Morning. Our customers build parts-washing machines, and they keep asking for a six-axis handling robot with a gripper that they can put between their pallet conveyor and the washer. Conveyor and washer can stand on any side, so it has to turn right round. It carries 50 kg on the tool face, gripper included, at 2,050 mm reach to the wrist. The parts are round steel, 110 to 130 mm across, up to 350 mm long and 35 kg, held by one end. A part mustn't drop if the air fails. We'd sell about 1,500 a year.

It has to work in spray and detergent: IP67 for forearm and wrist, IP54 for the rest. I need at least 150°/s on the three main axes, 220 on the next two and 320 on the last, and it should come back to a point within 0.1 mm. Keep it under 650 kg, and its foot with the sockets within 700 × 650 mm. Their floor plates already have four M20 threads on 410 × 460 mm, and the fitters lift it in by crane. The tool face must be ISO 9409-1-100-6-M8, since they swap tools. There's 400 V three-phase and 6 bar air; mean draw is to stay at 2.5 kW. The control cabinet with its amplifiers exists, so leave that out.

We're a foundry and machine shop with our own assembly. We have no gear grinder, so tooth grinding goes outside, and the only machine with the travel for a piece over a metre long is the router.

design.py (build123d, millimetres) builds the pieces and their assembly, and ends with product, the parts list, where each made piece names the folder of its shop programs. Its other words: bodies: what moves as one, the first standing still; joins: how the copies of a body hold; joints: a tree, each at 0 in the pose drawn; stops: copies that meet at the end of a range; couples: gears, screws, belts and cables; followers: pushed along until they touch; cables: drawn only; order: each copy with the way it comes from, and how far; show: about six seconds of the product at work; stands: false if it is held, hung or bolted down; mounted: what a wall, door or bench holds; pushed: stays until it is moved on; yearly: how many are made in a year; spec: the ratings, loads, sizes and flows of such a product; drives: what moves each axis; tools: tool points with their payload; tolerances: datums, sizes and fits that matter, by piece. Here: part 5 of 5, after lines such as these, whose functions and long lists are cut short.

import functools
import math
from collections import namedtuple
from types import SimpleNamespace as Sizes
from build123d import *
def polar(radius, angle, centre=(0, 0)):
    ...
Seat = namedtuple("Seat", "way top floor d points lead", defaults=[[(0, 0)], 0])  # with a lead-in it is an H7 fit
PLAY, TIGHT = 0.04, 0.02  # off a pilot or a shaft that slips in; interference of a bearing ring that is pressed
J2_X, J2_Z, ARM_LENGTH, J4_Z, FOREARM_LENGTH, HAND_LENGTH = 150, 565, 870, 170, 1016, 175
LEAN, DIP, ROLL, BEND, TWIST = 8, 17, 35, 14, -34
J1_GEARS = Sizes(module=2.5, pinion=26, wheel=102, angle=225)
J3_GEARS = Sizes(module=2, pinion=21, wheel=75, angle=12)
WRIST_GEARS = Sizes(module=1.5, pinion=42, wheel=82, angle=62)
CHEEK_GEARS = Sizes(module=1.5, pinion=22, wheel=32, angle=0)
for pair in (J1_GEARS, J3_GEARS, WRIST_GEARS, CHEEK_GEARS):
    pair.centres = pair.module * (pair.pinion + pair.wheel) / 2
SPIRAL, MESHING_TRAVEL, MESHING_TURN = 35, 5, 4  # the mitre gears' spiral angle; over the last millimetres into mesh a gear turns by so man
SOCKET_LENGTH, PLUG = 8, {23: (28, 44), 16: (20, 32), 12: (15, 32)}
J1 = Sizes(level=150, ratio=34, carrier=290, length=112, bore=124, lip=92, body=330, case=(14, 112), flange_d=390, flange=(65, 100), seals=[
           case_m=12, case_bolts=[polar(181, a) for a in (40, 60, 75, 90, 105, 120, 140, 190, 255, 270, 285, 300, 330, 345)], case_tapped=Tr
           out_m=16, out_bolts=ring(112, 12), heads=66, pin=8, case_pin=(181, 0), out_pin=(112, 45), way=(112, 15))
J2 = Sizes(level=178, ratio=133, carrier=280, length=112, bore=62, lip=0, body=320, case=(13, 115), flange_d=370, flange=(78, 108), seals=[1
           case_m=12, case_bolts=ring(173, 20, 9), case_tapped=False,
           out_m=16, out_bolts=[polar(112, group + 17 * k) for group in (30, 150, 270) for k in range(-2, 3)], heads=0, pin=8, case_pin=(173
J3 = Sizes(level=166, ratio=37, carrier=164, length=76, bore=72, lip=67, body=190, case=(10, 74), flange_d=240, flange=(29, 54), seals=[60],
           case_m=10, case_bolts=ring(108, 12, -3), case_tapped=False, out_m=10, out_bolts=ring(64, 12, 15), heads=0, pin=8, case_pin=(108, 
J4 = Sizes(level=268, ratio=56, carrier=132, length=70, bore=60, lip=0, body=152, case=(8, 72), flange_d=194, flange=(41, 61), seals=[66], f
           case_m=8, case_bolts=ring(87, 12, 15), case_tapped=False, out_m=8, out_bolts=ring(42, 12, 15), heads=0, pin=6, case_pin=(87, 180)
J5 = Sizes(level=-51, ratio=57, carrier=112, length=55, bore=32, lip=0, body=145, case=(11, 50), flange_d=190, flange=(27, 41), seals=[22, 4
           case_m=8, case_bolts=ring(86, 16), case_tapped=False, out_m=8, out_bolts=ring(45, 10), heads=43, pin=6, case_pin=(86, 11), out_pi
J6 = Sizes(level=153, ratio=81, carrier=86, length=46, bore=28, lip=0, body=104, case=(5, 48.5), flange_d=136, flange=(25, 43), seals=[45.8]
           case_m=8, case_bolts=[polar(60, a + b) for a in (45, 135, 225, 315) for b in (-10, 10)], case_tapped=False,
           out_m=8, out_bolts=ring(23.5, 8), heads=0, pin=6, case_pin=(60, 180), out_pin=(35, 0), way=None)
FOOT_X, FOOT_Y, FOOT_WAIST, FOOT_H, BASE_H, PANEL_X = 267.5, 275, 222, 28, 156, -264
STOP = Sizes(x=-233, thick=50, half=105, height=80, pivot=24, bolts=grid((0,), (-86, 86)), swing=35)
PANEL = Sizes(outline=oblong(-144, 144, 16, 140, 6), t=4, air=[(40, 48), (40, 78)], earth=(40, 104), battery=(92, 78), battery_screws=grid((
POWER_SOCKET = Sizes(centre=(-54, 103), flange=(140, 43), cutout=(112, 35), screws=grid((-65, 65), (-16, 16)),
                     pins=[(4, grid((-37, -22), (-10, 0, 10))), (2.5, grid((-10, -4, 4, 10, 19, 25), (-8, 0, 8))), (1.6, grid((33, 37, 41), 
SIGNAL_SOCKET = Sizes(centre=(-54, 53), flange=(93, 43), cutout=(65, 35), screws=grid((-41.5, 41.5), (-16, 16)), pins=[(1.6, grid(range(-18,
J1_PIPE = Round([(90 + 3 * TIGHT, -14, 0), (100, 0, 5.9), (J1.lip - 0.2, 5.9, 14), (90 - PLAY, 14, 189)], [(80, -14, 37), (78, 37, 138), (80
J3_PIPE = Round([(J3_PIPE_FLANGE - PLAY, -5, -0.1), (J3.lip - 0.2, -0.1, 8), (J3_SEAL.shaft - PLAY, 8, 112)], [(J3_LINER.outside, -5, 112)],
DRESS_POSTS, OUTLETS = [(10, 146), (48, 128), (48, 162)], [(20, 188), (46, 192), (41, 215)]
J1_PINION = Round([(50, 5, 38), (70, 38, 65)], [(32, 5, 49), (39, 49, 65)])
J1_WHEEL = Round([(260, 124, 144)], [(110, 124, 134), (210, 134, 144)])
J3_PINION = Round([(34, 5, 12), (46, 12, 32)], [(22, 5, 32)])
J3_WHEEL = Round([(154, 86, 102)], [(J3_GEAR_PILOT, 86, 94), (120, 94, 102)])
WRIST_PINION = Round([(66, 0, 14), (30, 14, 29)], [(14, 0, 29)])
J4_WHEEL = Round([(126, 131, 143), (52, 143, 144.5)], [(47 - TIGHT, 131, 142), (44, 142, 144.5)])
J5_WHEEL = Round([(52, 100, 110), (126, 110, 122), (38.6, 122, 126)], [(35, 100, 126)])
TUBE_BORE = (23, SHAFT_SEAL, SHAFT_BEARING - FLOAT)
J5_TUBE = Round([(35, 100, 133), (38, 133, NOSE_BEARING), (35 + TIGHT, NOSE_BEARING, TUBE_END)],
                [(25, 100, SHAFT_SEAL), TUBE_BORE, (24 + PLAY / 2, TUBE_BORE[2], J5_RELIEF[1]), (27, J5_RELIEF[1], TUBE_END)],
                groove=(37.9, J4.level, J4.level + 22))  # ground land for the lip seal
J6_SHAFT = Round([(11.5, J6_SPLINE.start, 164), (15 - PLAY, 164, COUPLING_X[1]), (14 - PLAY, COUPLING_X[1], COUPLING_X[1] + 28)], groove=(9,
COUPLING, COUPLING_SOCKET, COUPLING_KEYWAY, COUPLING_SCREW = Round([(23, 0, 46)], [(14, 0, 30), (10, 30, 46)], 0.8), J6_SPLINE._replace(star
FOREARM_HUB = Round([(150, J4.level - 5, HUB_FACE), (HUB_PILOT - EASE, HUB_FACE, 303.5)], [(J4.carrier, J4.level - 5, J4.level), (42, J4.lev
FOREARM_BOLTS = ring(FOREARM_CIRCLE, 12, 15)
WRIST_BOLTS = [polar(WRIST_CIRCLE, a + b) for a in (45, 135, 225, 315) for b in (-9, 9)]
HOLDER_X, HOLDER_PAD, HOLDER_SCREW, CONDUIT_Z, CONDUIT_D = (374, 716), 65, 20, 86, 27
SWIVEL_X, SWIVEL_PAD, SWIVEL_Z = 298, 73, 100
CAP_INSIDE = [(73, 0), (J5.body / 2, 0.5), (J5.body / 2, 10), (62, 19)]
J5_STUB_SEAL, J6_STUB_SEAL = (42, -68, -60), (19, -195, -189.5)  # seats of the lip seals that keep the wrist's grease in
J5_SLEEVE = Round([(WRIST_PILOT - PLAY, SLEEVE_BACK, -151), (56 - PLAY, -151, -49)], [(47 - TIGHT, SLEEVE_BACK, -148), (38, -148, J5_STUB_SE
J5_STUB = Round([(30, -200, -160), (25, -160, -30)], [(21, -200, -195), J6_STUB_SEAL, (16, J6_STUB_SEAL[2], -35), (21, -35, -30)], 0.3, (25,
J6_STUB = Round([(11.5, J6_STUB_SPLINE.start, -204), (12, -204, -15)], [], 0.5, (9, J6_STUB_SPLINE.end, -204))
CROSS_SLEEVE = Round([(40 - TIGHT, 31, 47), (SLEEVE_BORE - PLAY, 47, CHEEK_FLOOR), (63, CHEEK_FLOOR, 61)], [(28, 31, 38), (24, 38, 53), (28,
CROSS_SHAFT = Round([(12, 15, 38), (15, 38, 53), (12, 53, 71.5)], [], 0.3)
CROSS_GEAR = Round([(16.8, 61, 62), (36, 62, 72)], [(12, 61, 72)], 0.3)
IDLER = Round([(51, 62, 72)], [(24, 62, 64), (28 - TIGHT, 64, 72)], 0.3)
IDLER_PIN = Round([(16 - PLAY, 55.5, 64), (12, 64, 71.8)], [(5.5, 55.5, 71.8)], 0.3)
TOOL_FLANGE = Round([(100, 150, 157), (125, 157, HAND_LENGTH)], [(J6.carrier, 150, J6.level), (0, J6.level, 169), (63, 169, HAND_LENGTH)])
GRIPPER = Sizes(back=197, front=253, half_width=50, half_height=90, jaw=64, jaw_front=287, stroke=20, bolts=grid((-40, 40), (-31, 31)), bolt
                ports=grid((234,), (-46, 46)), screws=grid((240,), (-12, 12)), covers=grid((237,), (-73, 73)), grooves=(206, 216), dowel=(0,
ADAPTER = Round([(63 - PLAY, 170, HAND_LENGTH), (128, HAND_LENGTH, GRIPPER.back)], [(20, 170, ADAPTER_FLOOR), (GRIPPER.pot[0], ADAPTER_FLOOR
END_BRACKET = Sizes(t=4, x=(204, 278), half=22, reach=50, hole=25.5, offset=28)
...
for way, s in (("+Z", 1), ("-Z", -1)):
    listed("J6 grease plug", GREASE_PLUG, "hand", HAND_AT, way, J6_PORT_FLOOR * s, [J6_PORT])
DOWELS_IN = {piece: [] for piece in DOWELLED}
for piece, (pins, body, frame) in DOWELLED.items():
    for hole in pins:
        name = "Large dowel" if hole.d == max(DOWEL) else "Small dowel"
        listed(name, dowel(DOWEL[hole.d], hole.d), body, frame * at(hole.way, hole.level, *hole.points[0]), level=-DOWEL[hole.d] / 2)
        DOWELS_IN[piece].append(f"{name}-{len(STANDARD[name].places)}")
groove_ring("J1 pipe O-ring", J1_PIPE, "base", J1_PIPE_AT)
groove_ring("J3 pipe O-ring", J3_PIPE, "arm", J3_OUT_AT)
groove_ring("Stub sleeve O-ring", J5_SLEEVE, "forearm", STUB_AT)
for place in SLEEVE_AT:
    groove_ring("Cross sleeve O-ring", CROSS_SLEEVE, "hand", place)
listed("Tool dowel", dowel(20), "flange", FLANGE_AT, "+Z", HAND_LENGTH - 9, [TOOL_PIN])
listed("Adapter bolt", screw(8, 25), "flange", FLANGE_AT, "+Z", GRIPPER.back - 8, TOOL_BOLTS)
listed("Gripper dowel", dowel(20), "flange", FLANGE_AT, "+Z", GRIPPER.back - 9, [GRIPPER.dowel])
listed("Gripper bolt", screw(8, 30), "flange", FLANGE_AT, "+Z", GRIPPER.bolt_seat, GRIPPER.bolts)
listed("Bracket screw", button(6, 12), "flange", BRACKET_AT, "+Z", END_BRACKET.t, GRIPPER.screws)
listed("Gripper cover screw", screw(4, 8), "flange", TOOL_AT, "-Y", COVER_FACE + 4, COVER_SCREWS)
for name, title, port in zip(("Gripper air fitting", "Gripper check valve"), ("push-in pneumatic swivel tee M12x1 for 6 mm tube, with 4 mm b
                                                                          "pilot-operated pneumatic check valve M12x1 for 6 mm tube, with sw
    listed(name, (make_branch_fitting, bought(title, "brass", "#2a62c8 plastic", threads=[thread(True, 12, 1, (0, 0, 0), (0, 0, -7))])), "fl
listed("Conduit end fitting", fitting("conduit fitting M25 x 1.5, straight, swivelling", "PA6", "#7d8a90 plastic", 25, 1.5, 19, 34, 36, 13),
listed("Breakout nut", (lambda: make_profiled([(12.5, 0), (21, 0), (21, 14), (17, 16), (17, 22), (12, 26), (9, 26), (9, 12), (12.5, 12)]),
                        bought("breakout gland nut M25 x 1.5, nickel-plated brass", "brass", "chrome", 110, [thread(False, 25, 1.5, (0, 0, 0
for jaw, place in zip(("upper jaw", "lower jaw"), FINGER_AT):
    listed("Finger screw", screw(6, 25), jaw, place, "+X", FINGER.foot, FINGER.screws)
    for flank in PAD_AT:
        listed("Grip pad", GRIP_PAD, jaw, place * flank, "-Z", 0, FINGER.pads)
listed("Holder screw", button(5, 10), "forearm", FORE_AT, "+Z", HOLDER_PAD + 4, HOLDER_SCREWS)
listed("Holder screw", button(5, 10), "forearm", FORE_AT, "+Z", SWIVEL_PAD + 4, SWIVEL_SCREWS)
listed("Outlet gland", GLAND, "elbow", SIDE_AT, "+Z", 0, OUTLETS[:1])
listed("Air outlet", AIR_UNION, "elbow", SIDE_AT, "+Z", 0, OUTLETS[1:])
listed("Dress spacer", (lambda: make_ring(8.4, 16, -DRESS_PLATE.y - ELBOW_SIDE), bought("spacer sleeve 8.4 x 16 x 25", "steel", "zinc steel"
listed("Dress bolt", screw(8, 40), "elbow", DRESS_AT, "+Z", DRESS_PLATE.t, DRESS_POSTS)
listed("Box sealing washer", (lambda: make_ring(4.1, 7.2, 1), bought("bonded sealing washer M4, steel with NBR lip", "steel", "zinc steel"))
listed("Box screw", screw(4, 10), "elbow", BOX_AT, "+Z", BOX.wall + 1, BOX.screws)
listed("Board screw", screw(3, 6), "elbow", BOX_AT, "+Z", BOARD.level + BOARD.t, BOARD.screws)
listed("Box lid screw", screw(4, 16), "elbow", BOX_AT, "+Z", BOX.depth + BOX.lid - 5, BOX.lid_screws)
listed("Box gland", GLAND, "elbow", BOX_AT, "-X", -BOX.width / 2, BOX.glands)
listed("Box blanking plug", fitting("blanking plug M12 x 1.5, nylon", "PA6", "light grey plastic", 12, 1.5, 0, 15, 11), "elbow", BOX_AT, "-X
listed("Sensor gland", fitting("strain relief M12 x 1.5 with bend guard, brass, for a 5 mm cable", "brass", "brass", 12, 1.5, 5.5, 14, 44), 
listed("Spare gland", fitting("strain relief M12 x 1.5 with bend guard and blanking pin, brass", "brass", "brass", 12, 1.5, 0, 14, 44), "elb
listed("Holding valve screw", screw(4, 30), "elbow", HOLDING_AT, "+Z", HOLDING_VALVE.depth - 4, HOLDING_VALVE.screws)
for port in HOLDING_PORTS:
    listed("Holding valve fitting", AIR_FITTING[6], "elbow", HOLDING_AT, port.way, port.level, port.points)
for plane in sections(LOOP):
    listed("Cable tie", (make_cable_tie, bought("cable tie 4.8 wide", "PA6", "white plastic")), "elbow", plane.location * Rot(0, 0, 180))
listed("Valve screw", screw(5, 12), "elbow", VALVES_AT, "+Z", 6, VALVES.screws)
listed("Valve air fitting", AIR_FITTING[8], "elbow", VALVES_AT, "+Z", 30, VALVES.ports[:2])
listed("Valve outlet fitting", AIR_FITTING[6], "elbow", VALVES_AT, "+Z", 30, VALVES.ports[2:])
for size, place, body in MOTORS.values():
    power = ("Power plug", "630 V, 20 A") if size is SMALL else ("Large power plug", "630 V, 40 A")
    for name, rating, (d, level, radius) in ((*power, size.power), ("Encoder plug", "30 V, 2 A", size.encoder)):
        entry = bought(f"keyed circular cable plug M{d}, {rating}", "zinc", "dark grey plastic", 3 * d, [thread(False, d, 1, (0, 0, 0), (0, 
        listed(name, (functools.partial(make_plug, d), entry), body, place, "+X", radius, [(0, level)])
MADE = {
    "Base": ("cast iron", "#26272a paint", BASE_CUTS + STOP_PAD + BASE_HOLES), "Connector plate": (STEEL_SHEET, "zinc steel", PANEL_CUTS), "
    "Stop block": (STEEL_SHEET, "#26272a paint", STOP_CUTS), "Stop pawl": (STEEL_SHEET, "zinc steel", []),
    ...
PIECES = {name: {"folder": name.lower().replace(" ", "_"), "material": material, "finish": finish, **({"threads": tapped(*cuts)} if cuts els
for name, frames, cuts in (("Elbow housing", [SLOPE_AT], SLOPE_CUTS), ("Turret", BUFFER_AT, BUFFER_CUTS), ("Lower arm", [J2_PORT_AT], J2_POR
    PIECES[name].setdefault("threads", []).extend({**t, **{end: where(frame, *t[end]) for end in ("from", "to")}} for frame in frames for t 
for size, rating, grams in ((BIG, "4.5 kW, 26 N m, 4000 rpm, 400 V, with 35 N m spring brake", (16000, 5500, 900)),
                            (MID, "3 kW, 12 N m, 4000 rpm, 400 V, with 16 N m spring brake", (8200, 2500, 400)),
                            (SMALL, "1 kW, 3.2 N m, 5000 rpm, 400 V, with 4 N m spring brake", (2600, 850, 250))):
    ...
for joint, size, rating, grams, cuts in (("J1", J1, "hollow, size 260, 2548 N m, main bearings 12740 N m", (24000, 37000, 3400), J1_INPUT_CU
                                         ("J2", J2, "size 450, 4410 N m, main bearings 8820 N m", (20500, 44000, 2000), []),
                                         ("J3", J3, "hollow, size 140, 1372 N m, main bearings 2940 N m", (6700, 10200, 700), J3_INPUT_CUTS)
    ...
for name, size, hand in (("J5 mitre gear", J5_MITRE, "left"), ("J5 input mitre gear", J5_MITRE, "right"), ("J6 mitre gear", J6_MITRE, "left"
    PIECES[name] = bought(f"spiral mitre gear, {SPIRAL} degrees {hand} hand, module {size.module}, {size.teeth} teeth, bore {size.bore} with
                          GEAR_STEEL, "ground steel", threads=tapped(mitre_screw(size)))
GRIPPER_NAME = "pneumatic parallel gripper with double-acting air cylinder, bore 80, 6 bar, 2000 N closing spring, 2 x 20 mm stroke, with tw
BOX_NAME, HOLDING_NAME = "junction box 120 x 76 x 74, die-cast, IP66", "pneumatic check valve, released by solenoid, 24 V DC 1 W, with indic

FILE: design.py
PIECES |= {
    "Power connector": bought("heavy-duty panel connector size 24B, modular, keyed, 500 V: 6 poles of 40 A, 18 of 16 A, 12 of 10 A", "aluminium", "grey paint", 380),
    "Signal connector": bought("heavy-duty panel connector size 10B, keyed, 250 V, 42 poles of 10 A", "aluminium", "grey paint", 220),
    "Encoder battery box": bought("battery box with lid and 4 C cells, 6 V, for the encoders' turn count", "ABS", "black plastic", 340),
    "Harness clamp": bought(f"split harness clamp {TRUNK_D} with rubber liner", "PA6", "black plastic", 30),
    "Motor cable clamp": bought(f"split harness clamp {BRANCH_D} with rubber liner", "PA6", "black plastic", 25),
    "Harness guide": bought("open cable saddle 76 x 22, on which the harness lies loose", "acetal (POM)", "white plastic", 25),
    "Conduit holder": bought("conduit holder NW23", "PA6", "#4b565c plastic", 20),
    "Conduit socket": bought("conduit end holder NW23 with strain relief", "PA6", "#9a9aa0 plastic", 55),
    "Junction box": bought(BOX_NAME, "aluminium", "#b4b6bd paint", 290, tapped(*BOX_THREADS)),
    "Junction box lid": bought("lid of " + BOX_NAME, "aluminium", "#7c808c paint", 150),
    "Valve block": bought("pneumatic valve terminal, four 3/2 solenoid valves, 24 V DC 1 W", "aluminium", "#232326 paint", 650, tapped(*VALVE_THREADS)),
    "Holding valve": bought(HOLDING_NAME, "aluminium", "#9a9aa0 paint", 90, tapped(*HOLDING_PORTS)),
    "Holding valve coil": bought(HOLDING_NAME, "PA6-GF30", "#2e2c36 plastic", 70),
    "Holding valve plug": bought(HOLDING_NAME, "PC", "#7fd0a4 plastic", 20),
    "Gripper body": bought(GRIPPER_NAME, "aluminium", "#55524a paint", 3100, tapped(*GRIPPER_THREADS)),
    "Gripper jaw": bought(GRIPPER_NAME, "steel", "#77756f paint", 800, tapped(JAW_THREADS)),
    **{name: item.entry for name, item in STANDARD.items()},
}


# ================================================================ bodies and joints
def copies(*names):
    """A name without a number stands for all copies of a standard part, or for the first copy of another piece."""
    return [c for n in names for c in ([n] if n[0] == "@" or n.rpartition("-")[2].isdigit() else [f"{n}-{k + 1}" for k in range(len(STANDARD[n].places) if n in STANDARD else 1)])]


BODIES = {
    "base": copies("Base", "Connector plate", "Panel gasket", "Power connector", "Signal connector", "Encoder battery box", "Stop block", "J1 cable pipe", "J1 reducer carrier", "Harness clamp-4", "Motor cable clamp-2"),
    "pawl": copies("Stop pawl"),
    "turret": copies("Turret", "J1 reducer case", "Main motor-1", "Main motor-2", "Main motor encoder-1", "Main motor encoder-2", "Harness clamp", "Motor cable clamp", "Turret hood", "J2 reducer case"),
    "arm": copies("Lower arm", "J2 reducer carrier", "Shoulder gasket", "Shoulder cover", "Arm head gasket", "Arm head cover", "Harness clamp-2", "Harness guide", "J3 cable pipe", "J3 reducer carrier"),
    "elbow": copies("Elbow housing", "J3 reducer case", "Elbow motor", "Elbow motor encoder", "Cover lug", "Side gasket", "Side cover", "Top gasket", "Motor cover", "Motor plate", "Gear case", "J4 reducer case",
                    *(f"Wrist motor{part}-{k}" for part in ("", " encoder") for k in (1, 2, 3)), "Dress plate", "Junction box", "Terminal board", "Junction box lid", "Valve block",
                    "Holding valve", "Holding valve coil", "Holding valve plug", "Harness clamp-3"),
    "forearm": copies("Forearm", "J4 reducer carrier", "Forearm hub", "Wrist housing", "Stub sleeve", "J5 reducer carrier", "Conduit holder-1", "Conduit holder-2", "Conduit socket"),
    "hand": copies("Wrist yoke", "J5 reducer case", "Wrist cap", "Cross sleeve-1", "Cross sleeve-2", "Idler pin", "Cheek gasket", "Cheek cover", "J6 reducer case"),
    "flange": copies("Tool flange", "J6 reducer carrier", "Gripper adapter", "Gripper body", "Conduit bracket"),
    "upper jaw": copies("Gripper jaw-1", "Finger-1"), "lower jaw": copies("Gripper jaw-2", "Finger-2"),
    "J1 input": copies("J1 reducer input", "J1 centre gear"), "J1 rotor": copies("Main motor rotor-1", "J1 pinion"),
    "J2 rotor": copies("Main motor rotor-2", "J2 reducer input"),
    "J3 input": copies("J3 reducer input", "J3 centre gear"), "J3 rotor": copies("Elbow motor rotor", "J3 pinion"),
    "J4 input": copies("J4 reducer input", "J4 gear"), "J4 rotor": copies("Wrist motor rotor-1", "Wrist pinion-1"),
    "J5 input": copies("J5 reducer input", "J5 input mitre gear-1"), "J5 shaft": copies("J5 stub shaft", "J5 drive tube", "J5 gear", "J5 mitre gear-1"),
    "J5 rotor": copies("Wrist motor rotor-2", "Wrist pinion-2"),
    "J6 input": copies("J6 reducer input", "J6 mitre gear-2"), "front cross shaft": copies("Cross shaft-2", "Cross gear-2", "Cross mitre gear-2"), "idler": copies("Idler gear"),
    "rear cross shaft": copies("Cross shaft-1", "Cross gear-1", "Cross mitre gear-1"), "J6 rotor": copies("Wrist motor rotor-3", "J6 coupling-1", "J6 drive shaft", "J6 coupling-2", "J6 stub shaft", "J6 mitre gear-1"),
}
for name, item in STANDARD.items():
    for copy, body in zip(copies(name), item.bodies):
        BODIES[body].append(copy)


def hinge(name, on, moves, frame, way, low=None, high=None, drawn=0):
    return {"name": name, "type": "hinge", "on": on, "moves": moves, "at": where(frame, 0, 0, 0), "axis": heading(frame, way), **({} if low is None else {"range": [low - drawn, high - drawn]})}


def spinning(body, on, frame, way):
    return hinge(body, on, body, frame, way)


def couple(follows, drive, ratio, follower, driver, **more):
    return {"follows": follows, "drive": drive, "ratio": ratio, "between": copies(follower, driver), **more}


# The J6 rotor turns in its motor on the elbow; it is hinged on the forearm because it also turns with J4
JOINTS = [
    hinge("J1", "base", "turret", J1_AT, "+Z", -180, 180), hinge("J2", "turret", "arm", ARM_AT, "+Y", -90, 135, -LEAN),
    hinge("J3", "arm", "elbow", ELBOW_AT, "-Y", -160, 280, -LEAN - DIP), hinge("J4", "elbow", "forearm", J4_AT, "-Z", -360, 360, ROLL),
    hinge("J5", "forearm", "hand", WRIST_AT, "-Y", -125, 125, BEND), hinge("J6", "hand", "flange", J6_AT, "-Z", -360, 360, TWIST),
    *[{"name": jaw, "type": "slide", "on": "flange", "moves": jaw, "at": where(place, GRIPPER.front, 0, 0), "axis": heading(place, "-Z"), "range": [0, GRIPPER.stroke]}
      for jaw, place in zip(("upper jaw", "lower jaw"), JAW_AT)],
    {**hinge("pawl", "base", "pawl", PIVOT_AT, "+Z", -STOP.swing, STOP.swing, -STOP.swing), "holds_by": "load"},
    spinning("J1 input", "turret", J1_AT, "+Z"), spinning("J1 rotor", "turret", J1_MOTOR_AT, "-Z"), spinning("J2 rotor", "turret", J2_MOTOR_AT, "+Z"),
    spinning("J3 input", "elbow", J3_AT, "+Z"), spinning("J3 rotor", "elbow", J3_MOTOR_AT, "-Z"),
    spinning("J4 input", "elbow", J4_AT, "-Z"), spinning("J4 rotor", "elbow", J4_MOTOR_AT, "+Z"),
    spinning("J5 input", "forearm", J5_AT, "+Z"), spinning("J5 shaft", "forearm", STUB_AT, "+Z"), spinning("J5 rotor", "elbow", J5_MOTOR_AT, "+Z"),
    spinning("J6 input", "hand", J6_AT, "-Z"), spinning("front cross shaft", "hand", CROSS_AT[1], "+Z"), spinning("idler", "hand", IDLER_AT, "+Z"),
    spinning("rear cross shaft", "hand", CROSS_AT[0], "+Z"), spinning("J6 rotor", "forearm", J6_MOTOR_AT, "+Z"),
]

# The wrist is a differential: the J5 motor also turns 82/42 of J4, and the J6 motor once with J5. A couple names one drive, so these shares are left out
COUPLES = [
    couple("J1 input", "J1", -J1.ratio, "J1 reducer input", "J1 reducer carrier", unit=True), couple("J1 rotor", "J1 input", -J1_GEARS.wheel / J1_GEARS.pinion, "J1 pinion", "J1 centre gear"),
    couple("J2 rotor", "J2", J2.ratio, "J2 reducer input", "J2 reducer carrier", unit=True),
    couple("J3 input", "J3", -J3.ratio, "J3 reducer input", "J3 reducer carrier", unit=True), couple("J3 rotor", "J3 input", -J3_GEARS.wheel / J3_GEARS.pinion, "J3 pinion", "J3 centre gear"),
    couple("J4 input", "J4", J4.ratio, "J4 reducer input", "J4 reducer carrier", unit=True), couple("J4 rotor", "J4 input", -WRIST_GEARS.wheel / WRIST_GEARS.pinion, "Wrist pinion-1", "J4 gear"),
    couple("J5 input", "J5", -J5.ratio, "J5 reducer input", "J5 reducer case", unit=True), couple("J5 shaft", "J5 input", 1, "J5 mitre gear-1", "J5 input mitre gear-1"),
    couple("J5 rotor", "J5 shaft", -WRIST_GEARS.wheel / WRIST_GEARS.pinion, "Wrist pinion-2", "J5 gear"),
    couple("J6 input", "J6", J6.ratio, "J6 reducer input", "J6 reducer carrier", unit=True), couple("front cross shaft", "J6 input", -1, "Cross mitre gear-2", "J6 mitre gear-2"),
    couple("idler", "front cross shaft", -CHEEK_GEARS.pinion / CHEEK_GEARS.wheel, "Idler gear", "Cross gear-2"),
    couple("rear cross shaft", "idler", -CHEEK_GEARS.wheel / CHEEK_GEARS.pinion, "Cross gear-1", "Idler gear"), couple("J6 rotor", "rear cross shaft", 1, "J6 mitre gear-1", "Cross mitre gear-1"),
]
# Ratios in all: 133, 133, 132, 109, 111 and 81. Rated is at most the motor's torque x ratio x 0.85, and the reducer's rating. J6 turns with J5 as well as J4
DRIVES = [{"joint": joint, "by": [f"{motor}-{k}", f"{motor} rotor-{k}"], "rated": rated, "peak": peak, "speed": speed, "brake": True, **more} for joint, motor, k, rated, peak, speed, more in (
    ("J1", "Main motor", 1, 2200, 5600, 175, {}), ("J2", "Main motor", 2, 2900, 7000, 175, {}), ("J3", "Elbow motor", 1, 1340, 2690, 175, {}),
    ("J4", "Wrist motor", 1, 260, 720, 250, {}), ("J5", "Wrist motor", 2, 260, 720, 250, {"with": "J4"}), ("J6", "Wrist motor", 3, 160, 410, 355, {"with": "J4"}))]
# Piston (3000 N) and spring (2000 N) close both jaws together through a wedge that loses 30%: 1750 N a jaw, and 700 N from the spring alone.
# The check valve in the gripper's own port keeps the closing air in if a tube bursts, until the opening line pilots it. Each jaw is listed with its half
DRIVES += [{"joint": jaw, "by": ["Gripper body-1", f"Gripper jaw-{k}"], "rated": 1750, "peak": 1850, "speed": 80} for k, jaw in ((1, "upper jaw"), (2, "lower jaw"))]
# Dowels and bushes are drawn at their nominal size, without the oversize that they are sold with
JOINS = [[a, b, how] for parts, seats, how in (
    (["J1 pipe seal"], ["Turret"], "press"), (["J3 pipe seal"], ["Elbow housing"], "press"), (["Drive tube seal"], ["Forearm hub"], "press"), (["Yoke seal"], ["Wrist housing"], "press"),
    (["Tool dowel"], ["Tool flange"], "press"), (["Gear case dowel"], ["Motor plate"] * 2, "press"), (["Idler bearing outer ring"], ["Idler gear"], "press"),
    (["Gripper dowel"], ["Gripper adapter"], "press"), (["Tube bearing outer ring"], ["J4 gear"], "press"), (["Nose bearing inner ring"], ["J5 drive tube"], "press"),
    (["J5 stub seal"], ["Stub sleeve"], "press"), (["J6 stub seal"], ["J5 stub shaft"], "press"),
    (["J6 shaft seal", "Damping ring"], ["J5 drive tube"] * 2, "press"), (["J6 shaft bearing inner ring", "Steady bearing inner ring"], ["J6 drive shaft"] * 2, "glue"), *((pins, [piece] * len(pins), "press") for piece, pins in DOWELS_IN.items()),
    (["J1 cable pipe"], ["Base"], "press"), (["Harness grommet"], ["Shoulder cover"], "press"), (["J1 pipe liner"], ["J1 cable pipe"] * 2, "press"), (["J3 pipe liner"], ["J3 cable pipe"] * 2, "press"),
    (["J5 stub bearing outer ring"], ["Stub sleeve"] * 2, "press"), (["Yoke bearing outer ring"], ["Wrist housing"], "press"), (["Hood vent"], ["Turret hood"], "snap")) for a, b in zip(copies(*parts), copies(*seats))]


# ================================================================ order of assembly
def put(names, frame=None, way="+Z", travel=150):
    step = {"put": copies(*([names] if isinstance(names, str) else names))}
    return step if frame is None else {**step, "from": heading(frame, way), "travel": travel}


def fit(*names, way="+Z", travel=None):
    """Standard parts, each along its own axis; a screw comes from just beyond its length."""
    steps = []
    for name in names:
        kind, _, number = copies(name)[0].rpartition("-")
        length = STANDARD[kind].entry["bought"].rpartition("x")[2]
        steps.append(put(name, STANDARD[kind].places[int(number) - 1], way, travel or (int(length) + 20 if length.isdigit() else 40)))
    return steps


def legs(frame, *moves):
    return [[travel * c for c in heading(frame, way)] for way, travel in moves]


def threaded_in(copy, travel, frame, way, reach):
    """A standard part that comes from the side, then along its own axis."""
    kind, _, number = copy.rpartition("-")
    return {"put": [copy], "path": legs(STANDARD[kind].places[int(number) - 1], ("+Z", travel)) + legs(frame, (way, reach))}


def meshed(name, frame, way, hand):
    """A spiral gear slides into its mate with a slight turn."""
    return {"put": [name], "path": legs(frame, (way, MESHING_TRAVEL), (way, 180)), "lead": hand * MESHING_TRAVEL * 360 / MESHING_TURN, "at": where(frame, 0, 0, 0)}


def rings(name, k=1):
    return [f"{name} outer ring-{k}", f"{name} inner ring-{k}"]


def group(name, *steps):
    return {"group": name, "steps": list(steps)}


def dowelled(piece):
    return [put(piece), *fit(*DOWELS_IN[piece], travel=20)]


def motor_unit(name, k):
    return [put([f"{name}{part}-{k}" for part in ("", " rotor", " encoder")]), *fit(f"{name} O-ring-{k}", travel=60)]


def reducer_unit(joint, *steps, parts=("case", "carrier", "input")):
    carrier_rings = [name for name in (f"{joint} carrier O-ring", f"{joint} outer carrier O-ring") if name in STANDARD]
    case_rings = [*fit("J5 O-ring-1", way="-Z", travel=80), *fit("J5 O-ring-2")] if joint == "J5" else fit(f"{joint} O-ring", travel=80)
    return group(f"{joint} reducer", put([f"{joint} reducer {part}" for part in parts]), *case_rings, *fit(*carrier_rings, way="-Z"), *steps)


def cross_unit(k):
    place = CROSS_AT[k - 1]
    return group(f"cross shaft {k}", put(f"Cross shaft-{k}"), put(rings("Cross bearing", 2 * k - 1), place, "-Z", 40), put(f"Cross sleeve-{k}", place, "+Z", 60), put(rings("Cross bearing", 2 * k), place, "+Z", 40),
                 *fit(f"Cross sleeve O-ring-{k}", f"J6 mitre shim-{k + 1}", way="-Z", travel=40), *fit(f"Cross mitre key-{k}", f"Cross gear key-{k}", way="+X"), put(f"Cross mitre gear-{k}", place, "-Z", 40), *fit(f"Mitre set screw-{k + 3}"),
                 put(f"Cross gear-{k}", place, "+Z", 30), *fit(f"Cross gear washer-{k}", f"Cross gear screw-{k}"))


ORDER = [
    group("base", *dowelled("Base"), put(["Harness clamp-4", "Motor cable clamp-2"], FLOOR, "-Z"), *fit("Base clamp screw", "Lifting eye bolt", "Port plug-1")), put("@base"),
    group("J1 pipe", put("J1 cable pipe"), *fit(*copies("J1 pipe liner"), "J1 pipe O-ring", travel=200)), put("@J1 pipe", FLOOR),
    reducer_unit("J1"), put("@J1 reducer", FLOOR, "+Z", 220), *fit("J1 carrier bolt", travel=180), put("J1 centre gear", FLOOR), *fit("J1 gear bolt"),
    group("J1 stop", put("Stop block"), put("Stop pawl", PIVOT_AT, travel=40), *fit("Pawl screw", travel=50)), put("@J1 stop", FLOOR), *fit("Stop block bolt"),
    group("turret", *dowelled("Turret"), put("J1 pipe seal", FLOOR, "-Z", 80)), put("@turret", FLOOR), *fit("J1 case bolt", travel=110), *fit("J1 grease plug", "J2 outlet plug"),
    put("Harness clamp", FLOOR, travel=40), put("Motor cable clamp", WALL_CLAMP_AT), *fit(*copies("Clamp screw"), "Window grommet"),
    group("J1 motor", *motor_unit("Main motor", 1), put("J1 pinion", J1_MOTOR_AT), *fit("J1 pinion washer", "J1 pinion screw")), put("@J1 motor", FLOOR, "+Z", 520), *fit("J1 motor bolt"),
    *fit(*copies("J2 stop buffer", "Buffer bolt"), travel=60), reducer_unit("J2", *fit("Grease way O-ring-1", way="-Z"), parts=("case", "carrier")), put("@J2 reducer", FLOOR, "+Y", 250), *fit("J2 case bolt"),
    group("arm", *dowelled("Lower arm"), *fit("Port plug-2", "Port plug-3")), put("@arm", FLOOR, "+Y", 250), *fit("J2 carrier bolt", "J2 grease plug", travel=120), put("Harness clamp-2", FLOOR, "+Y"),
    *fit("Arm clamp screw", "Earth lock washer-2", "Earth lug-2", "Earth screw-2", travel=80),
    group("J2 motor", *motor_unit("Main motor", 2), put("J2 reducer input", J2_MOTOR_AT), *fit("J2 input screw")), put("@J2 motor", FLOOR, "-Y", 450), *fit("J2 motor bolt"),
    reducer_unit("J3", *fit("Grease way O-ring-2", way="-Z"), put("J3 centre gear", J3_AT), *fit("J3 gear bolt")),
    group("J3 pipe", put("J3 cable pipe"), *fit("J3 pipe O-ring", *copies("J3 pipe liner"), travel=130)),
    group("elbow", *dowelled("Elbow housing"), put("J3 pipe seal", ELBOW_AT, "+Y"), put("@J3 reducer", ELBOW_AT, "+Y"), *fit("J3 case bolt"), put("@J3 pipe", ELBOW_AT, "+Y"), *fit("J3 grease plug"),
          put("Harness clamp-3", CLAMP_AT[2]), *fit("Elbow clamp screw", travel=160)),
    put("@elbow", FLOOR, "-Y"), *fit("J3 carrier bolt", "Clamp spacer", travel=130), put("Harness guide", GUIDE_AT), *fit("Head clamp screw", travel=100),
    group("J3 motor", *motor_unit("Elbow motor", 1), put("J3 pinion", J3_MOTOR_AT), *fit("J3 pinion washer", "J3 pinion screw")), put("@J3 motor", FLOOR, "-Y", 240), *fit("J3 motor bolt", travel=200),
    group("J4 motor", *motor_unit("Wrist motor", 1), put("Wrist pinion-1", J4_MOTOR_AT), *fit("Wrist pinion washer-1", "Wrist pinion screw-1")),
    group("J5 motor", *motor_unit("Wrist motor", 2), put("Wrist pinion-2", J5_MOTOR_AT), *fit("Wrist pinion washer-2", "Wrist pinion screw-2")),
    group("J6 motor", *motor_unit("Wrist motor", 3), put("J6 coupling-1", HUB_AT), *fit("Coupling set screw-1")),
    group("motor plate", put("Motor plate"), *fit("Gear case dowel")), put("@motor plate", ELBOW_AT, "+X"),
    group("gear case", *dowelled("Gear case")), put("@gear case", ELBOW_AT, "+X"), *fit("Gear case bolt", "Gear case plug"),
    # Both long shafts go into the J4 reducer on the bench, where each bearing is pressed by its tight ring.
    group("steady bearing", put(rings("Steady bearing")), *fit("Damping ring", travel=20)),
    group("J6 shaft", put("J6 drive shaft"), put("@steady bearing", HUB_AT, "-Z", 340), put(rings("J6 shaft bearing"), HUB_AT),
          *fit("J6 shaft key", way="+X"), put("J6 coupling-2", HUB_AT), *fit("Coupling set screw-2")),
    group("J5 tube", put("J5 drive tube"), put("@J6 shaft", HUB_AT, "+Z", 720), *fit("J6 shaft seal", travel=90)),
    group("J4 gear", put("J4 gear"), put(rings("Tube bearing"), HUB_AT)),
    reducer_unit("J4", *fit("Grease way O-ring-3", way="-Z"), put("@J4 gear", J4_AT), *fit("J4 gear bolt"), put("@J5 tube", HUB_AT, "+Z", 180),
                 *fit("J5 gear key", way="+X"), put("J5 gear", HUB_AT, "-Z"), *fit("J5 gear set screw")),
    put("@J4 reducer", ELBOW_AT, "+X"), *fit("J4 case bolt"),
    # The wrist motors go in and come out under the motor cover, the lowest first.
    {"put": ["@J6 motor"], "path": legs(ELBOW_AT, ("-X", 61), ("+Z", 82), ("-X", 260))},
    *fit(*copies("Wrist motor bolt")[8:], travel=190), put("@J4 motor", ELBOW_AT, "-X", 320), put("@J5 motor", ELBOW_AT, "-X", 320), *fit(*copies("Wrist motor bolt")[:8], travel=200),
    group("hub", *dowelled("Forearm hub"), *fit("Port plug-4")), put("@hub", ELBOW_AT, "+X", 620), *fit("J4 carrier bolt", travel=80), put("Drive tube seal", ELBOW_AT, "+X", 620),
    *fit("Forearm O-ring", travel=580), put("Forearm", ELBOW_AT, "+X", 580),
    *(threaded_in(copy, 32, FORE_AT, (0, *bolt), 60) for copy, bolt in zip(copies("Forearm bolt"), FOREARM_BOLTS)), put(rings("Nose bearing"), HUB_AT), *fit("Nose wave spring"),
    group("stub shafts", put("J5 stub shaft"), group("stub sleeve", put("Stub sleeve"), *fit("J5 stub seal"), put(rings("J5 stub bearing", 1), STUB_AT, "-Z"), put(rings("J5 stub bearing", 2), STUB_AT), *fit("Stub sleeve O-ring", travel=120)),
          put("@stub sleeve", STUB_AT), *fit("J6 stub seal", way="-Z"), put(rings("J6 stub bearing", 1), STUB_AT, "-Z"), put(rings("J6 stub bearing", 2), STUB_AT),
          put("J5 mitre shim-1", STUB_AT), *fit("J5 mitre key", way="+X"), put("J5 mitre gear-1", STUB_AT), *fit("Mitre set screw-1"),
          group("J6 stub", put("J6 stub shaft"), put("J6 mitre shim-1", STUB_AT), *fit("J6 mitre key", way="+X"), put("J6 mitre gear-1", STUB_AT), *fit("Mitre set screw-3")),
          put("@J6 stub", STUB_AT, "+Z", 240), put("J6 stub circlip", STUB_AT, "-Z", 40)),
    reducer_unit("J5", put("J5 mitre shim-2", J5_AT, "-Z"), *fit("J5 input key", way="+X"), put("J5 input mitre gear-1", J5_AT, "-Z"), *fit("Mitre set screw-2")),
    reducer_unit("J6", put("J6 mitre shim-4", J6_AT), {"put": copies("J6 input key"), "path": legs(J6_INPUT_AT, ("+X", 3), ("+Z", 30))},
                 put("J6 mitre gear-2", J6_AT), *fit("Mitre set screw-6")), cross_unit(1), cross_unit(2),
    group("idler", put("Idler gear"), put(rings("Idler bearing"), IDLER_AT), put("Idler pin", IDLER_AT, "-Z")),
    group("yoke", *dowelled("Wrist yoke"), *fit(*copies("J6 grease plug"))), group("tool flange", *dowelled("Tool flange")),
    group("wrist", put("Wrist housing"), *fit(DOWELS_IN["Wrist housing"][0], "Port plug-5"), put(rings("Yoke bearing"), WRIST_AT, "+Y"), put("Yoke seal", WRIST_AT, "+Y"),
          put("@yoke", HAND_AT, "+X", 200), *fit(DOWELS_IN["Wrist housing"][1]), put("@J5 reducer", WRIST_AT, "-Y"), *fit("J5 carrier bolt"), put("Wrist cap", CAP_AT), *fit("J5 case bolt", "Wrist grease plug"),
          meshed("@stub shafts", WRIST_AT, "-X", -1), *fit("Stub sleeve screw"), put("@J6 reducer", HAND_AT, "+X"), *fit("J6 case bolt"),
          *(meshed(f"@cross shaft {k}", place, "+Z", 1) for k, place in enumerate(SLEEVE_AT, 1)), *fit("Sleeve screw"),
          put("@idler", HAND_AT, "+Y"), *fit("Idler washer", "Idler screw"), put("Cheek gasket", CHEEK_AT), put("Cheek cover", CHEEK_AT), *fit("Cheek screw", "Cheek grease plug"), put("@tool flange", FLANGE_AT), *fit("J6 carrier bolt"),
          *fit("Wrist O-ring", way="-Z", travel=90)),

    # As the wrist goes on, the J5 spline enters first, 14 later that of J6, and last pilot and dowel.
    put("@wrist", ELBOW_AT, "+X"), *(threaded_in(copy, 31, FORE_AT, (0, *bolt), 60) for copy, bolt in zip(copies("Wrist bolt"), WRIST_BOLTS)),
    *(threaded_in(plug, 12, FLOOR, "+Z", 250) for plug in ("Large power plug-1", "Encoder plug-1")), *(threaded_in(plug, 14, ELBOW_AT, (0, -1, -0.4), 160) for plug in ("Power plug-3", "Encoder plug-6")),
    *fit(*copies("Large power plug")[1:], *copies("Power plug")[:2], *copies("Encoder plug")[1:5], travel=20),
    group("connector plate", put("Connector plate"), put(["Power connector", "Signal connector", "Encoder battery box"], FLOOR, "-X"),
          *fit("Connector screw", "Earth screw-1", "Earth lock washer-1", "Earth lug-1", "Earth nut", "Air inlet")),
    put("Panel gasket", FLOOR, "-X"), put("@connector plate", FLOOR, "-X"), *fit("Panel screw"),
    group("shoulder cover", put("Shoulder cover"), *fit("Harness grommet", way="-Z")), put(["Shoulder gasket", "Arm head gasket"], FLOOR, "+Y"), put("@shoulder cover", FLOOR, "+Y"), put("Arm head cover", FLOOR, "+Y"), *fit("Lid screw"),
    put("Turret hood", FLOOR, "-Y", 340), *fit("Hood sleeve", "Hood screw", "Hood vent"), put("Cover lug", SIDE_AT), *fit("Lug screw"), put("Side gasket", SIDE_AT), put("Side cover", SIDE_AT),
    *fit("Side cover screw", "Short cover screw"), put("Top gasket", TOP_AT), put("Motor cover", TOP_AT), *fit("Motor cover screw", "Outlet gland", "Air outlet", "Dress spacer"), put("Dress plate", SIDE_AT), *fit("Dress bolt"),
    group("junction box", put("Junction box"), put("Terminal board", BOX_AT), *fit("Board screw", travel=70), *fit("Box gland", "Box blanking plug", "Sensor gland", "Spare gland")),
    put("@junction box", BOX_AT), *fit("Box sealing washer", "Box screw", travel=70), put("Junction box lid", BOX_AT), *fit("Box lid screw"), put("Valve block", VALVES_AT), *fit("Valve screw", "Valve air fitting", "Valve outlet fitting"),
    group("holding valve", put(["Holding valve", "Holding valve coil", "Holding valve plug"]), *fit(*copies("Holding valve fitting"))), put("@holding valve", HOLDING_AT), *fit("Holding valve screw"),
    {"put": copies("Cable tie"), "in_place": "tied"},
    put(["Conduit holder-1", "Conduit holder-2", "Conduit socket"], FORE_AT, "+Z", 60), *fit("Holder screw", "Tool dowel"), put("Gripper adapter", FLANGE_AT), *fit("Adapter bolt", "Gripper dowel"),
    put(["Gripper body", "Gripper jaw-1", "Gripper jaw-2"], FLANGE_AT), *fit("Gripper bolt", travel=100), put(["Finger-1", "Finger-2"], FLANGE_AT), *fit("Finger screw", *copies("Grip pad"), "Gripper cover screw", "Gripper air fitting", "Gripper check valve"),
    put("Conduit bracket", BRACKET_AT), *fit("Bracket screw", "Conduit end fitting", "Breakout nut", travel=20),
]


# ================================================================ harness
def plugged(joint, kind):
    size, place, body = MOTORS[joint]
    d, level, radius = getattr(size, kind)
    return via(body, place, (radius + PLUG[d][1], 0, level), "-X")


def cable(d, *route, finish="black rubber"):
    return {"d": d, "finish": finish, "through": list(route)}


def on_terminal(k, way):
    return via("elbow", BOX_AT, (*BOARD.terminals[k], BOARD.level + BOARD.t + 7), way)


def from_connector(socket, y, z=0):
    return via("base", FLOOR, (PANEL_X + 18, socket.centre[0] + y, socket.centre[1] + z), "+X")


def motor_cable(joint, kind, *way):
    name, n = f"{joint} {kind}", list(MOTORS).index(joint)
    start = from_connector(POWER_SOCKET, 17 * n - 42) if kind == "power" else from_connector(SIGNAL_SOCKET, 7 * n - 24)
    return cable(LINES[name], start, *(lane(BRANCH, BRANCH_LANES[name]) if name in BRANCH_LANES else lane(RISER, TRUNK_LANES[name])), *way, plugged(joint, kind))


def on_lug(k, way):
    return via(STANDARD["Earth lug"].bodies[k], STANDARD["Earth lug"].places[k], (0, 10, 12), way)


def on_branch(k, way):
    u, v = GRIPPER.ports[k]
    return via("flange", BRACKET_AT, (u - PORT_FITTING.reach, v, PORT_FITTING.branch), way)


def u_turn(out, back):
    """Half a circle from one point of a way to the next."""
    span = Vector(back[1]) - Vector(out[1])
    return [out, via(out[0], FLOOR, Vector(out[1]) + (span + Vector(out[2]) * span.length) / 2, span), back]


def hanging_loop(k):
    """Slack for J4 between dress plate and conduit; k counts the four lines."""
    y = -124 - 7 * k
    return [*in_elbow(((190, y, 20), "-Z"), ((218, y, -42), "+X"), ((246, y, 10), "+Z"), ((232, y + 10, 180), (-0.1, 0.3, 1))), *lane(CONDUIT[:1], polar(7, 90 * k))]


# Two tubes and two sensor leads run on inside it, and are drawn only to its ends
CONDUIT = [via("forearm", FORE_AT, (SWIVEL_X - 18, 0, SWIVEL_Z), "+X"), via("forearm", FORE_AT, (SWIVEL_X + 10, 0, SWIVEL_Z), "+X"), *(via("forearm", FORE_AT, (x, 0, CONDUIT_Z), "+X") for x in HOLDER_X),
           *(via("forearm", FORE_AT, *bow) for bow in (((800, -4, 86), (1, -0.1, 0.3)), ((866, -46, 138), (0.3, -0.7, 0.6)), ((908, -190, 160), (0.6, -0.8, -0.15)), ((975, -222, 153), (1, 0, -0.1)))),
           via("flange", BRACKET_AT, (END_BRACKET.x[1] - 39, 0, END_BRACKET.offset), "+X")]
BLUE, GREEN = "#1565d8 plastic", "#7fb622 plastic"

# Rails, all from the controller's cabinet through the two base connectors; its stop circuit drops motor power and brakes on two channels.
#   400 V three-phase from the six-axis amplifier: J1 and J2 40 A peak, J3 16 A, J4 to J6 8 A each; one power cable a motor, from the power connector.
#   Earth: a core in each power cable to its motor's frame, and leads from the power connector to the earth screws on the base and in the lower arm.
#   90 V DC from the brake outputs, 0.4 A each: a pair in each power cable.
#   5 V, 0.3 A each and serial data to the six encoders, from the signal connector; 6 V from the battery box keeps their turn count.
#   24 V, 1 A with two outputs and two inputs: hand cable from the signal connector to the terminal board, on to the valve coils and the jaw sensors; the holding valve lies beside the OPEN coil.
#   Air, 6 bar: supply and exhaust tubes from the base to the valve block, open and close tubes on through the conduit to the gripper, and a pilot tube there from the opening port to the check valve. They are listed as cables
CABLES = [
    motor_cable("J1", "power", via("turret", FLOOR, (22, 14, 440), "+Z")), motor_cable("J1", "encoder", via("turret", FLOOR, (4, 12, 490), "+Z")),
    motor_cable("J2", "power", via("turret", FLOOR, (46, -34, 440), (0.65, -0.76, 0)), via("turret", FLOOR, (112, -106, 384), (0.8, -0.6, 0))),
    motor_cable("J2", "encoder", via("turret", FLOOR, (52, -14, 422), (0.6, -0.8, 0)), via("turret", FLOOR, (90, -140, 415), (0.4, -0.9, 0))),
    motor_cable("J3", "power", *in_elbow(((-78, -18, 84), (-0.85, -0.4, -0.3)), ((-108, -54, 52), (0, -0.5, -0.85)), ((-64, -78, 20), "+X"))),
    motor_cable("J3", "encoder", *in_elbow(((-46, -50, 74), (0, -1, -0.2)), ((-30, -98, 34), (0.7, -0.4, -0.6)))),
    *[motor_cable(joint, kind) for joint in ("J4", "J5", "J6") for kind in ("power", "encoder")],
    cable(LINES["hand"], from_connector(SIGNAL_SOCKET, 20), *lane(RISER, TRUNK_LANES["hand"]),
          *in_elbow(((-10, -58, 150), (0.4, -0.2, 1)), ((OUTLETS[0][0], -96, OUTLETS[0][1]), "-Y"), ((OUTLETS[0][0], -140, OUTLETS[0][1]), "-Y"), ((18, -166, 250), "+Z")),
          *lane(LOOP[:1], (13, 0)), *in_elbow(((-96, -164, 282), (-1, 0, -0.35)), ((-128, -165, 252), "-Z")), via("elbow", BOX_AT, (-66, *BOX.glands[0]), "+X"), via("elbow", BOX_AT, (-36, *BOX.glands[0]), "+X"), on_terminal(0, (1, 0, -0.6))),
    *[cable(LINES[name], via("base", FLOOR, (PANEL_X + 8, *inlet), "+X"), *lane(RISER, TRUNK_LANES[name]),
            *in_elbow(((x - 40, -58, z - 50), (0.6, -0.2, 1)), ((x, -96, z), "-Y"), ((x, -136, z), "-Y"), ((x - 10, -178 + 9 * k, 252), "+Z")),
            *lane(LOOP, (8.4 * k - 4.2, 0)), via("elbow", VALVES_AT, (port[0] - 34, port[1], 82), "+X"), via("elbow", VALVES_AT, (*port, 50), "-Z"), finish=BLUE)
      for k, (name, inlet, (x, z), port) in enumerate(zip(("supply", "exhaust"), PANEL.air, OUTLETS[1:], VALVES.ports))],
    cable(3, from_connector(SIGNAL_SOCKET, 27, 8), via("base", FLOOR, (PANEL_X + 60, 30, 64), "+Y"), via("base", FLOOR, (PANEL_X + 2, *PANEL.battery), "-X")),
    cable(LINES["earth"], from_connector(POWER_SOCKET, 51, 10), via("base", FLOOR, (PANEL_X + 38, 18, 114), "+Y"), on_lug(0, "-Z"), finish=GREEN),
    cable(LINES["earth"], from_connector(POWER_SOCKET, 51, -10), *lane(TRUNK, TRUNK_LANES["earth"]), via("arm", ARM_AT, (0, 234, -48), "-Z"), on_lug(1, "-Z"), finish=GREEN),
    cable(6.5, on_terminal(1, (-0.5, 0, 0.9)), via("elbow", BOX_AT, (-36, *BOX.glands[1]), "-X"), via("elbow", BOX_AT, (-64, *BOX.glands[1]), "-X"), *in_elbow(((-130, -168, 168), "-Z"), ((-10, -160, 106), "+X")), via("elbow", VALVES_AT, (-33, -24, 20), "+X")),
    cable(5, via("elbow", VALVES_AT, (10, -VALVES.height / 2, 14), "-Y"), *in_elbow(((170, -156, 48), "+X"), ((214, -156, 112), "+Z")), via("elbow", LAMP_AT, (14, -24, HOLDING_VALVE.depth / 2), "+Y")),
    *[cable(5, on_terminal(2 + k, "+Z"), via("elbow", BOX_AT, (37, *outlet), "+X"), via("elbow", BOX_AT, (82, *outlet), "+X"), *in_elbow(((124, -206, 172 - 10 * k), (0.7, 0, -0.7))), *hanging_loop(1 + k))
      for k, outlet in enumerate(BOX.outlets)],
    cable(6, *u_turn(via("elbow", VALVES_AT, (*VALVES.ports[2], 50), "+Z"), *in_elbow(((176, -190, 70), "+Y"))), *hanging_loop(3)),
    cable(6, via("elbow", VALVES_AT, (*VALVES.ports[3], 50), "+Z"), *in_elbow(((104, -222, 160), (-0.6, 0.1, 0.8)), ((74, -184, 204), (0, 1, 0.3))), via("elbow", STANDARD["Holding valve fitting"].places[0], (0, 0, 20), "-Z")),
    cable(6, *u_turn(via("elbow", STANDARD["Holding valve fitting"].places[1], (0, 0, 20), "+Z"), *in_elbow(((172, -124, 240), "-Z"))), *in_elbow(((188, -124, 120), "-Z")), *hanging_loop(0)),
    cable(CONDUIT_D, *CONDUIT),
    *[cable(6, *u_turn(via("flange", BRACKET_AT, (END_BRACKET.x[1] + 24, v / 10, END_BRACKET.offset), "+X"), via("flange", BRACKET_AT, (END_BRACKET.x[1] + 24, v, 52), "-X")),
            via("flange", BRACKET_AT, (u + 24, v, 52), "-X"), via("flange", BRACKET_AT, (u, v, PORT_FITTING.length), "-Z"), finish=BLUE) for u, v in GRIPPER.ports],
    cable(4, on_branch(0, "-X"), via("flange", BRACKET_AT, (GRIPPER.back + 3, -30, PORT_FITTING.branch), "+Y"), via("flange", BRACKET_AT, (GRIPPER.back + 3, 30, PORT_FITTING.branch), "+Y"), on_branch(1, "+X")),
    *[cable(3, via("flange", BRACKET_AT, (END_BRACKET.x[1] - 39, 2 * s, END_BRACKET.offset - 5), "+X"),
            *u_turn(via("flange", BRACKET_AT, (END_BRACKET.x[1] + 26, 2 * s, END_BRACKET.offset - 5), "+X"), via("flange", BRACKET_AT, (END_BRACKET.x[1] + 26, 30 * s, 18), "-X")),
            via("flange", BRACKET_AT, (250, 62 * s, 14), (-1, 0.2 * s, 0)), via("flange", BRACKET_AT, (GRIPPER.grooves[1], 64 * s, -2), "-Z")) for s in (-1, 1)],
]

# Seats of reducers, motors and bearings are H7, and those of lip seals H8; a seat that is drawn tight has its band about that size, which makes it N6 or N7.
# The gear case's dowel holes are reamed through the stack.
TOLERANCES = {name: {"general": "ISO 2768-mK", "features": [{"at": list(point(c.way, (c.top + c.floor) / 2, *p)), "d": c.d, "size": "JS7" if c.d == round(c.d) - TIGHT else "H7", "position": 0.06 if c.d <= 100 and name != "Lower arm" else 0.12} for c in seats for p in c.points]}
              for name, (_, _, cuts) in MADE.items() if (seats := [c for c in cuts if isinstance(c, Seat) and c.lead])}

for name, fits in {
    "J1 cable pipe": [(J1_PIPE.outer[0], "h6"), *((step, "h8") for step in J1_PIPE.outer[2:]), *((step, "H8") for step in J1_PIPE.inner[::2])],
    "J3 cable pipe": [(J3_PIPE.outer[0], "h7"), *((step, "h8") for step in J3_PIPE.outer[1:]), (J3_PIPE.inner[0], "H8")],
    **{name: [(blank.inner[0], "H6")] for name, blank in (("J1 pinion", J1_PINION), ("J1 centre gear", J1_WHEEL), ("J3 pinion", J3_PINION), ("J3 centre gear", J3_WHEEL),
                                                         ("Wrist pinion", WRIST_PINION), ("J5 gear", J5_WHEEL), ("Cross gear", CROSS_GEAR))},
    "J4 gear": [(J4_WHEEL.inner[0], "JS6")],
    "Idler gear": [(IDLER.inner[1], "JS6")],
    "Forearm hub": [(FOREARM_HUB.outer[1], "h7"), (FOREARM_HUB.inner[0], "H7"), (FOREARM_HUB.inner[2], "H8")],
    "Wrist cap": [((J5.body, CAP_INSIDE[1][1], CAP_INSIDE[2][1]), "H8")],
    "Tool flange": [(TOOL_FLANGE.outer[1], "h8"), (TOOL_FLANGE.inner[0], "H7"), (TOOL_FLANGE.inner[2], "H7")],
    "Gripper adapter": [(ADAPTER.outer[0], "h6"), (ADAPTER.inner[1], "H7")],
    "Cross sleeve": [*((step, "h6") for step in CROSS_SLEEVE.outer[:2]), *((step, "H7") for step in CROSS_SLEEVE.inner[::2])],
    "Cross shaft": [(step, "h5") for step in CROSS_SHAFT.outer[::2]],
    "Stub sleeve": [*((step, "h6") for step in J5_SLEEVE.outer), *((step, "JS6") for step in J5_SLEEVE.inner[::3]), (J5_STUB_SEAL, "H8")],
    "J5 stub shaft": [(J5_STUB.outer[1], "h5"), *((step, "H7") for step in J5_STUB.inner[::3]), (J6_STUB_SEAL, "H8")],
    "J6 stub shaft": [(J6_STUB.outer[1], "h5")],
    "J5 drive tube": [(J5_TUBE.outer[0], "js5"), (J5_TUBE.outer[2], "h5"), (J5_TUBE.groove, "h8"), (J5_TUBE.inner[0], "H8"), (TUBE_BORE, "JS12"), (J5_TUBE.inner[2], "H6")],
    "J6 drive shaft": [(step, "h6") for step in J6_SHAFT.outer[1:]],
    "J6 coupling": [(COUPLING.inner[0], "H7")],
    "Idler pin": [(step, "h6") for step in IDLER_PIN.outer],
}.items():
    TOLERANCES[name] = {"general": "ISO 2768-mK", "features": [{"at": [0, 0, start + (end - start) / 4], "d": d, "size": size} for (d, start, end), size in fits]}
TOLERANCES["together"] = [["Elbow housing", "Motor plate"], ["Gear case", "Motor plate"]]

product = {
    "name": "Six-axis industrial robot arm, 50 kg payload, with gripper",
    "yearly": 1500,
    "pieces": PIECES, "bodies": BODIES, "joins": JOINS, "joints": JOINTS, "couples": COUPLES, "drives": DRIVES, "cables": CABLES, "order": ORDER, "tolerances": TOLERANCES,
    "stops": [{"joint": jaw, "at": end, "between": [f"Gripper jaw-{k}", "Gripper body-1"]} for k, jaw in ((1, "upper jaw"), (2, "lower jaw")) for end in (0, GRIPPER.stroke)]
    + [{"joint": "pawl", "at": end, "between": ["Stop pawl-1", "Stop block-1"]} for end in (0, 2 * STOP.swing)],
    "followers": [{"joint": "pawl", "between": ["Stop pawl-1", "Turret-1"], "pushed": True}],
    "tools": [{"on": "Tool flange-1", "at": where(TOOL_AT, HAND_LENGTH, 0, 0), "payload_kg": 50}],
    "show": [{"move": {"J1": -75, "J2": 35, "J3": 0, "J4": -ROLL, "J5": 38, "J6": -TWIST}, "seconds": 1.5},
             {"move": {"upper jaw": GRIPPER.stroke, "lower jaw": GRIPPER.stroke}, "seconds": 0.4},
             {"move": {"J1": -40, "J2": -15, "J3": -15, "J4": 45, "J5": 70, "J6": -60}, "seconds": 1.2},
             {"move": {"J1": 25, "J2": 38, "J3": 25, "J4": -ROLL, "J5": 16, "J6": -TWIST - 180}, "seconds": 1.4},
             {"move": {"upper jaw": 0, "lower jaw": 0}, "seconds": 0.4},
             {"move": {"J1": 0, "J2": 0, "J3": 0, "J4": 0, "J5": 0, "J6": 0}, "seconds": 1.3}],
    "stands": False, "mounted": ["Base-1"],
    "spec": {"grams": 569000, "volts": 400, "watts": 2500, "ip": 54, "mates": [["Tool flange-1", "PCD 100"]]},
}
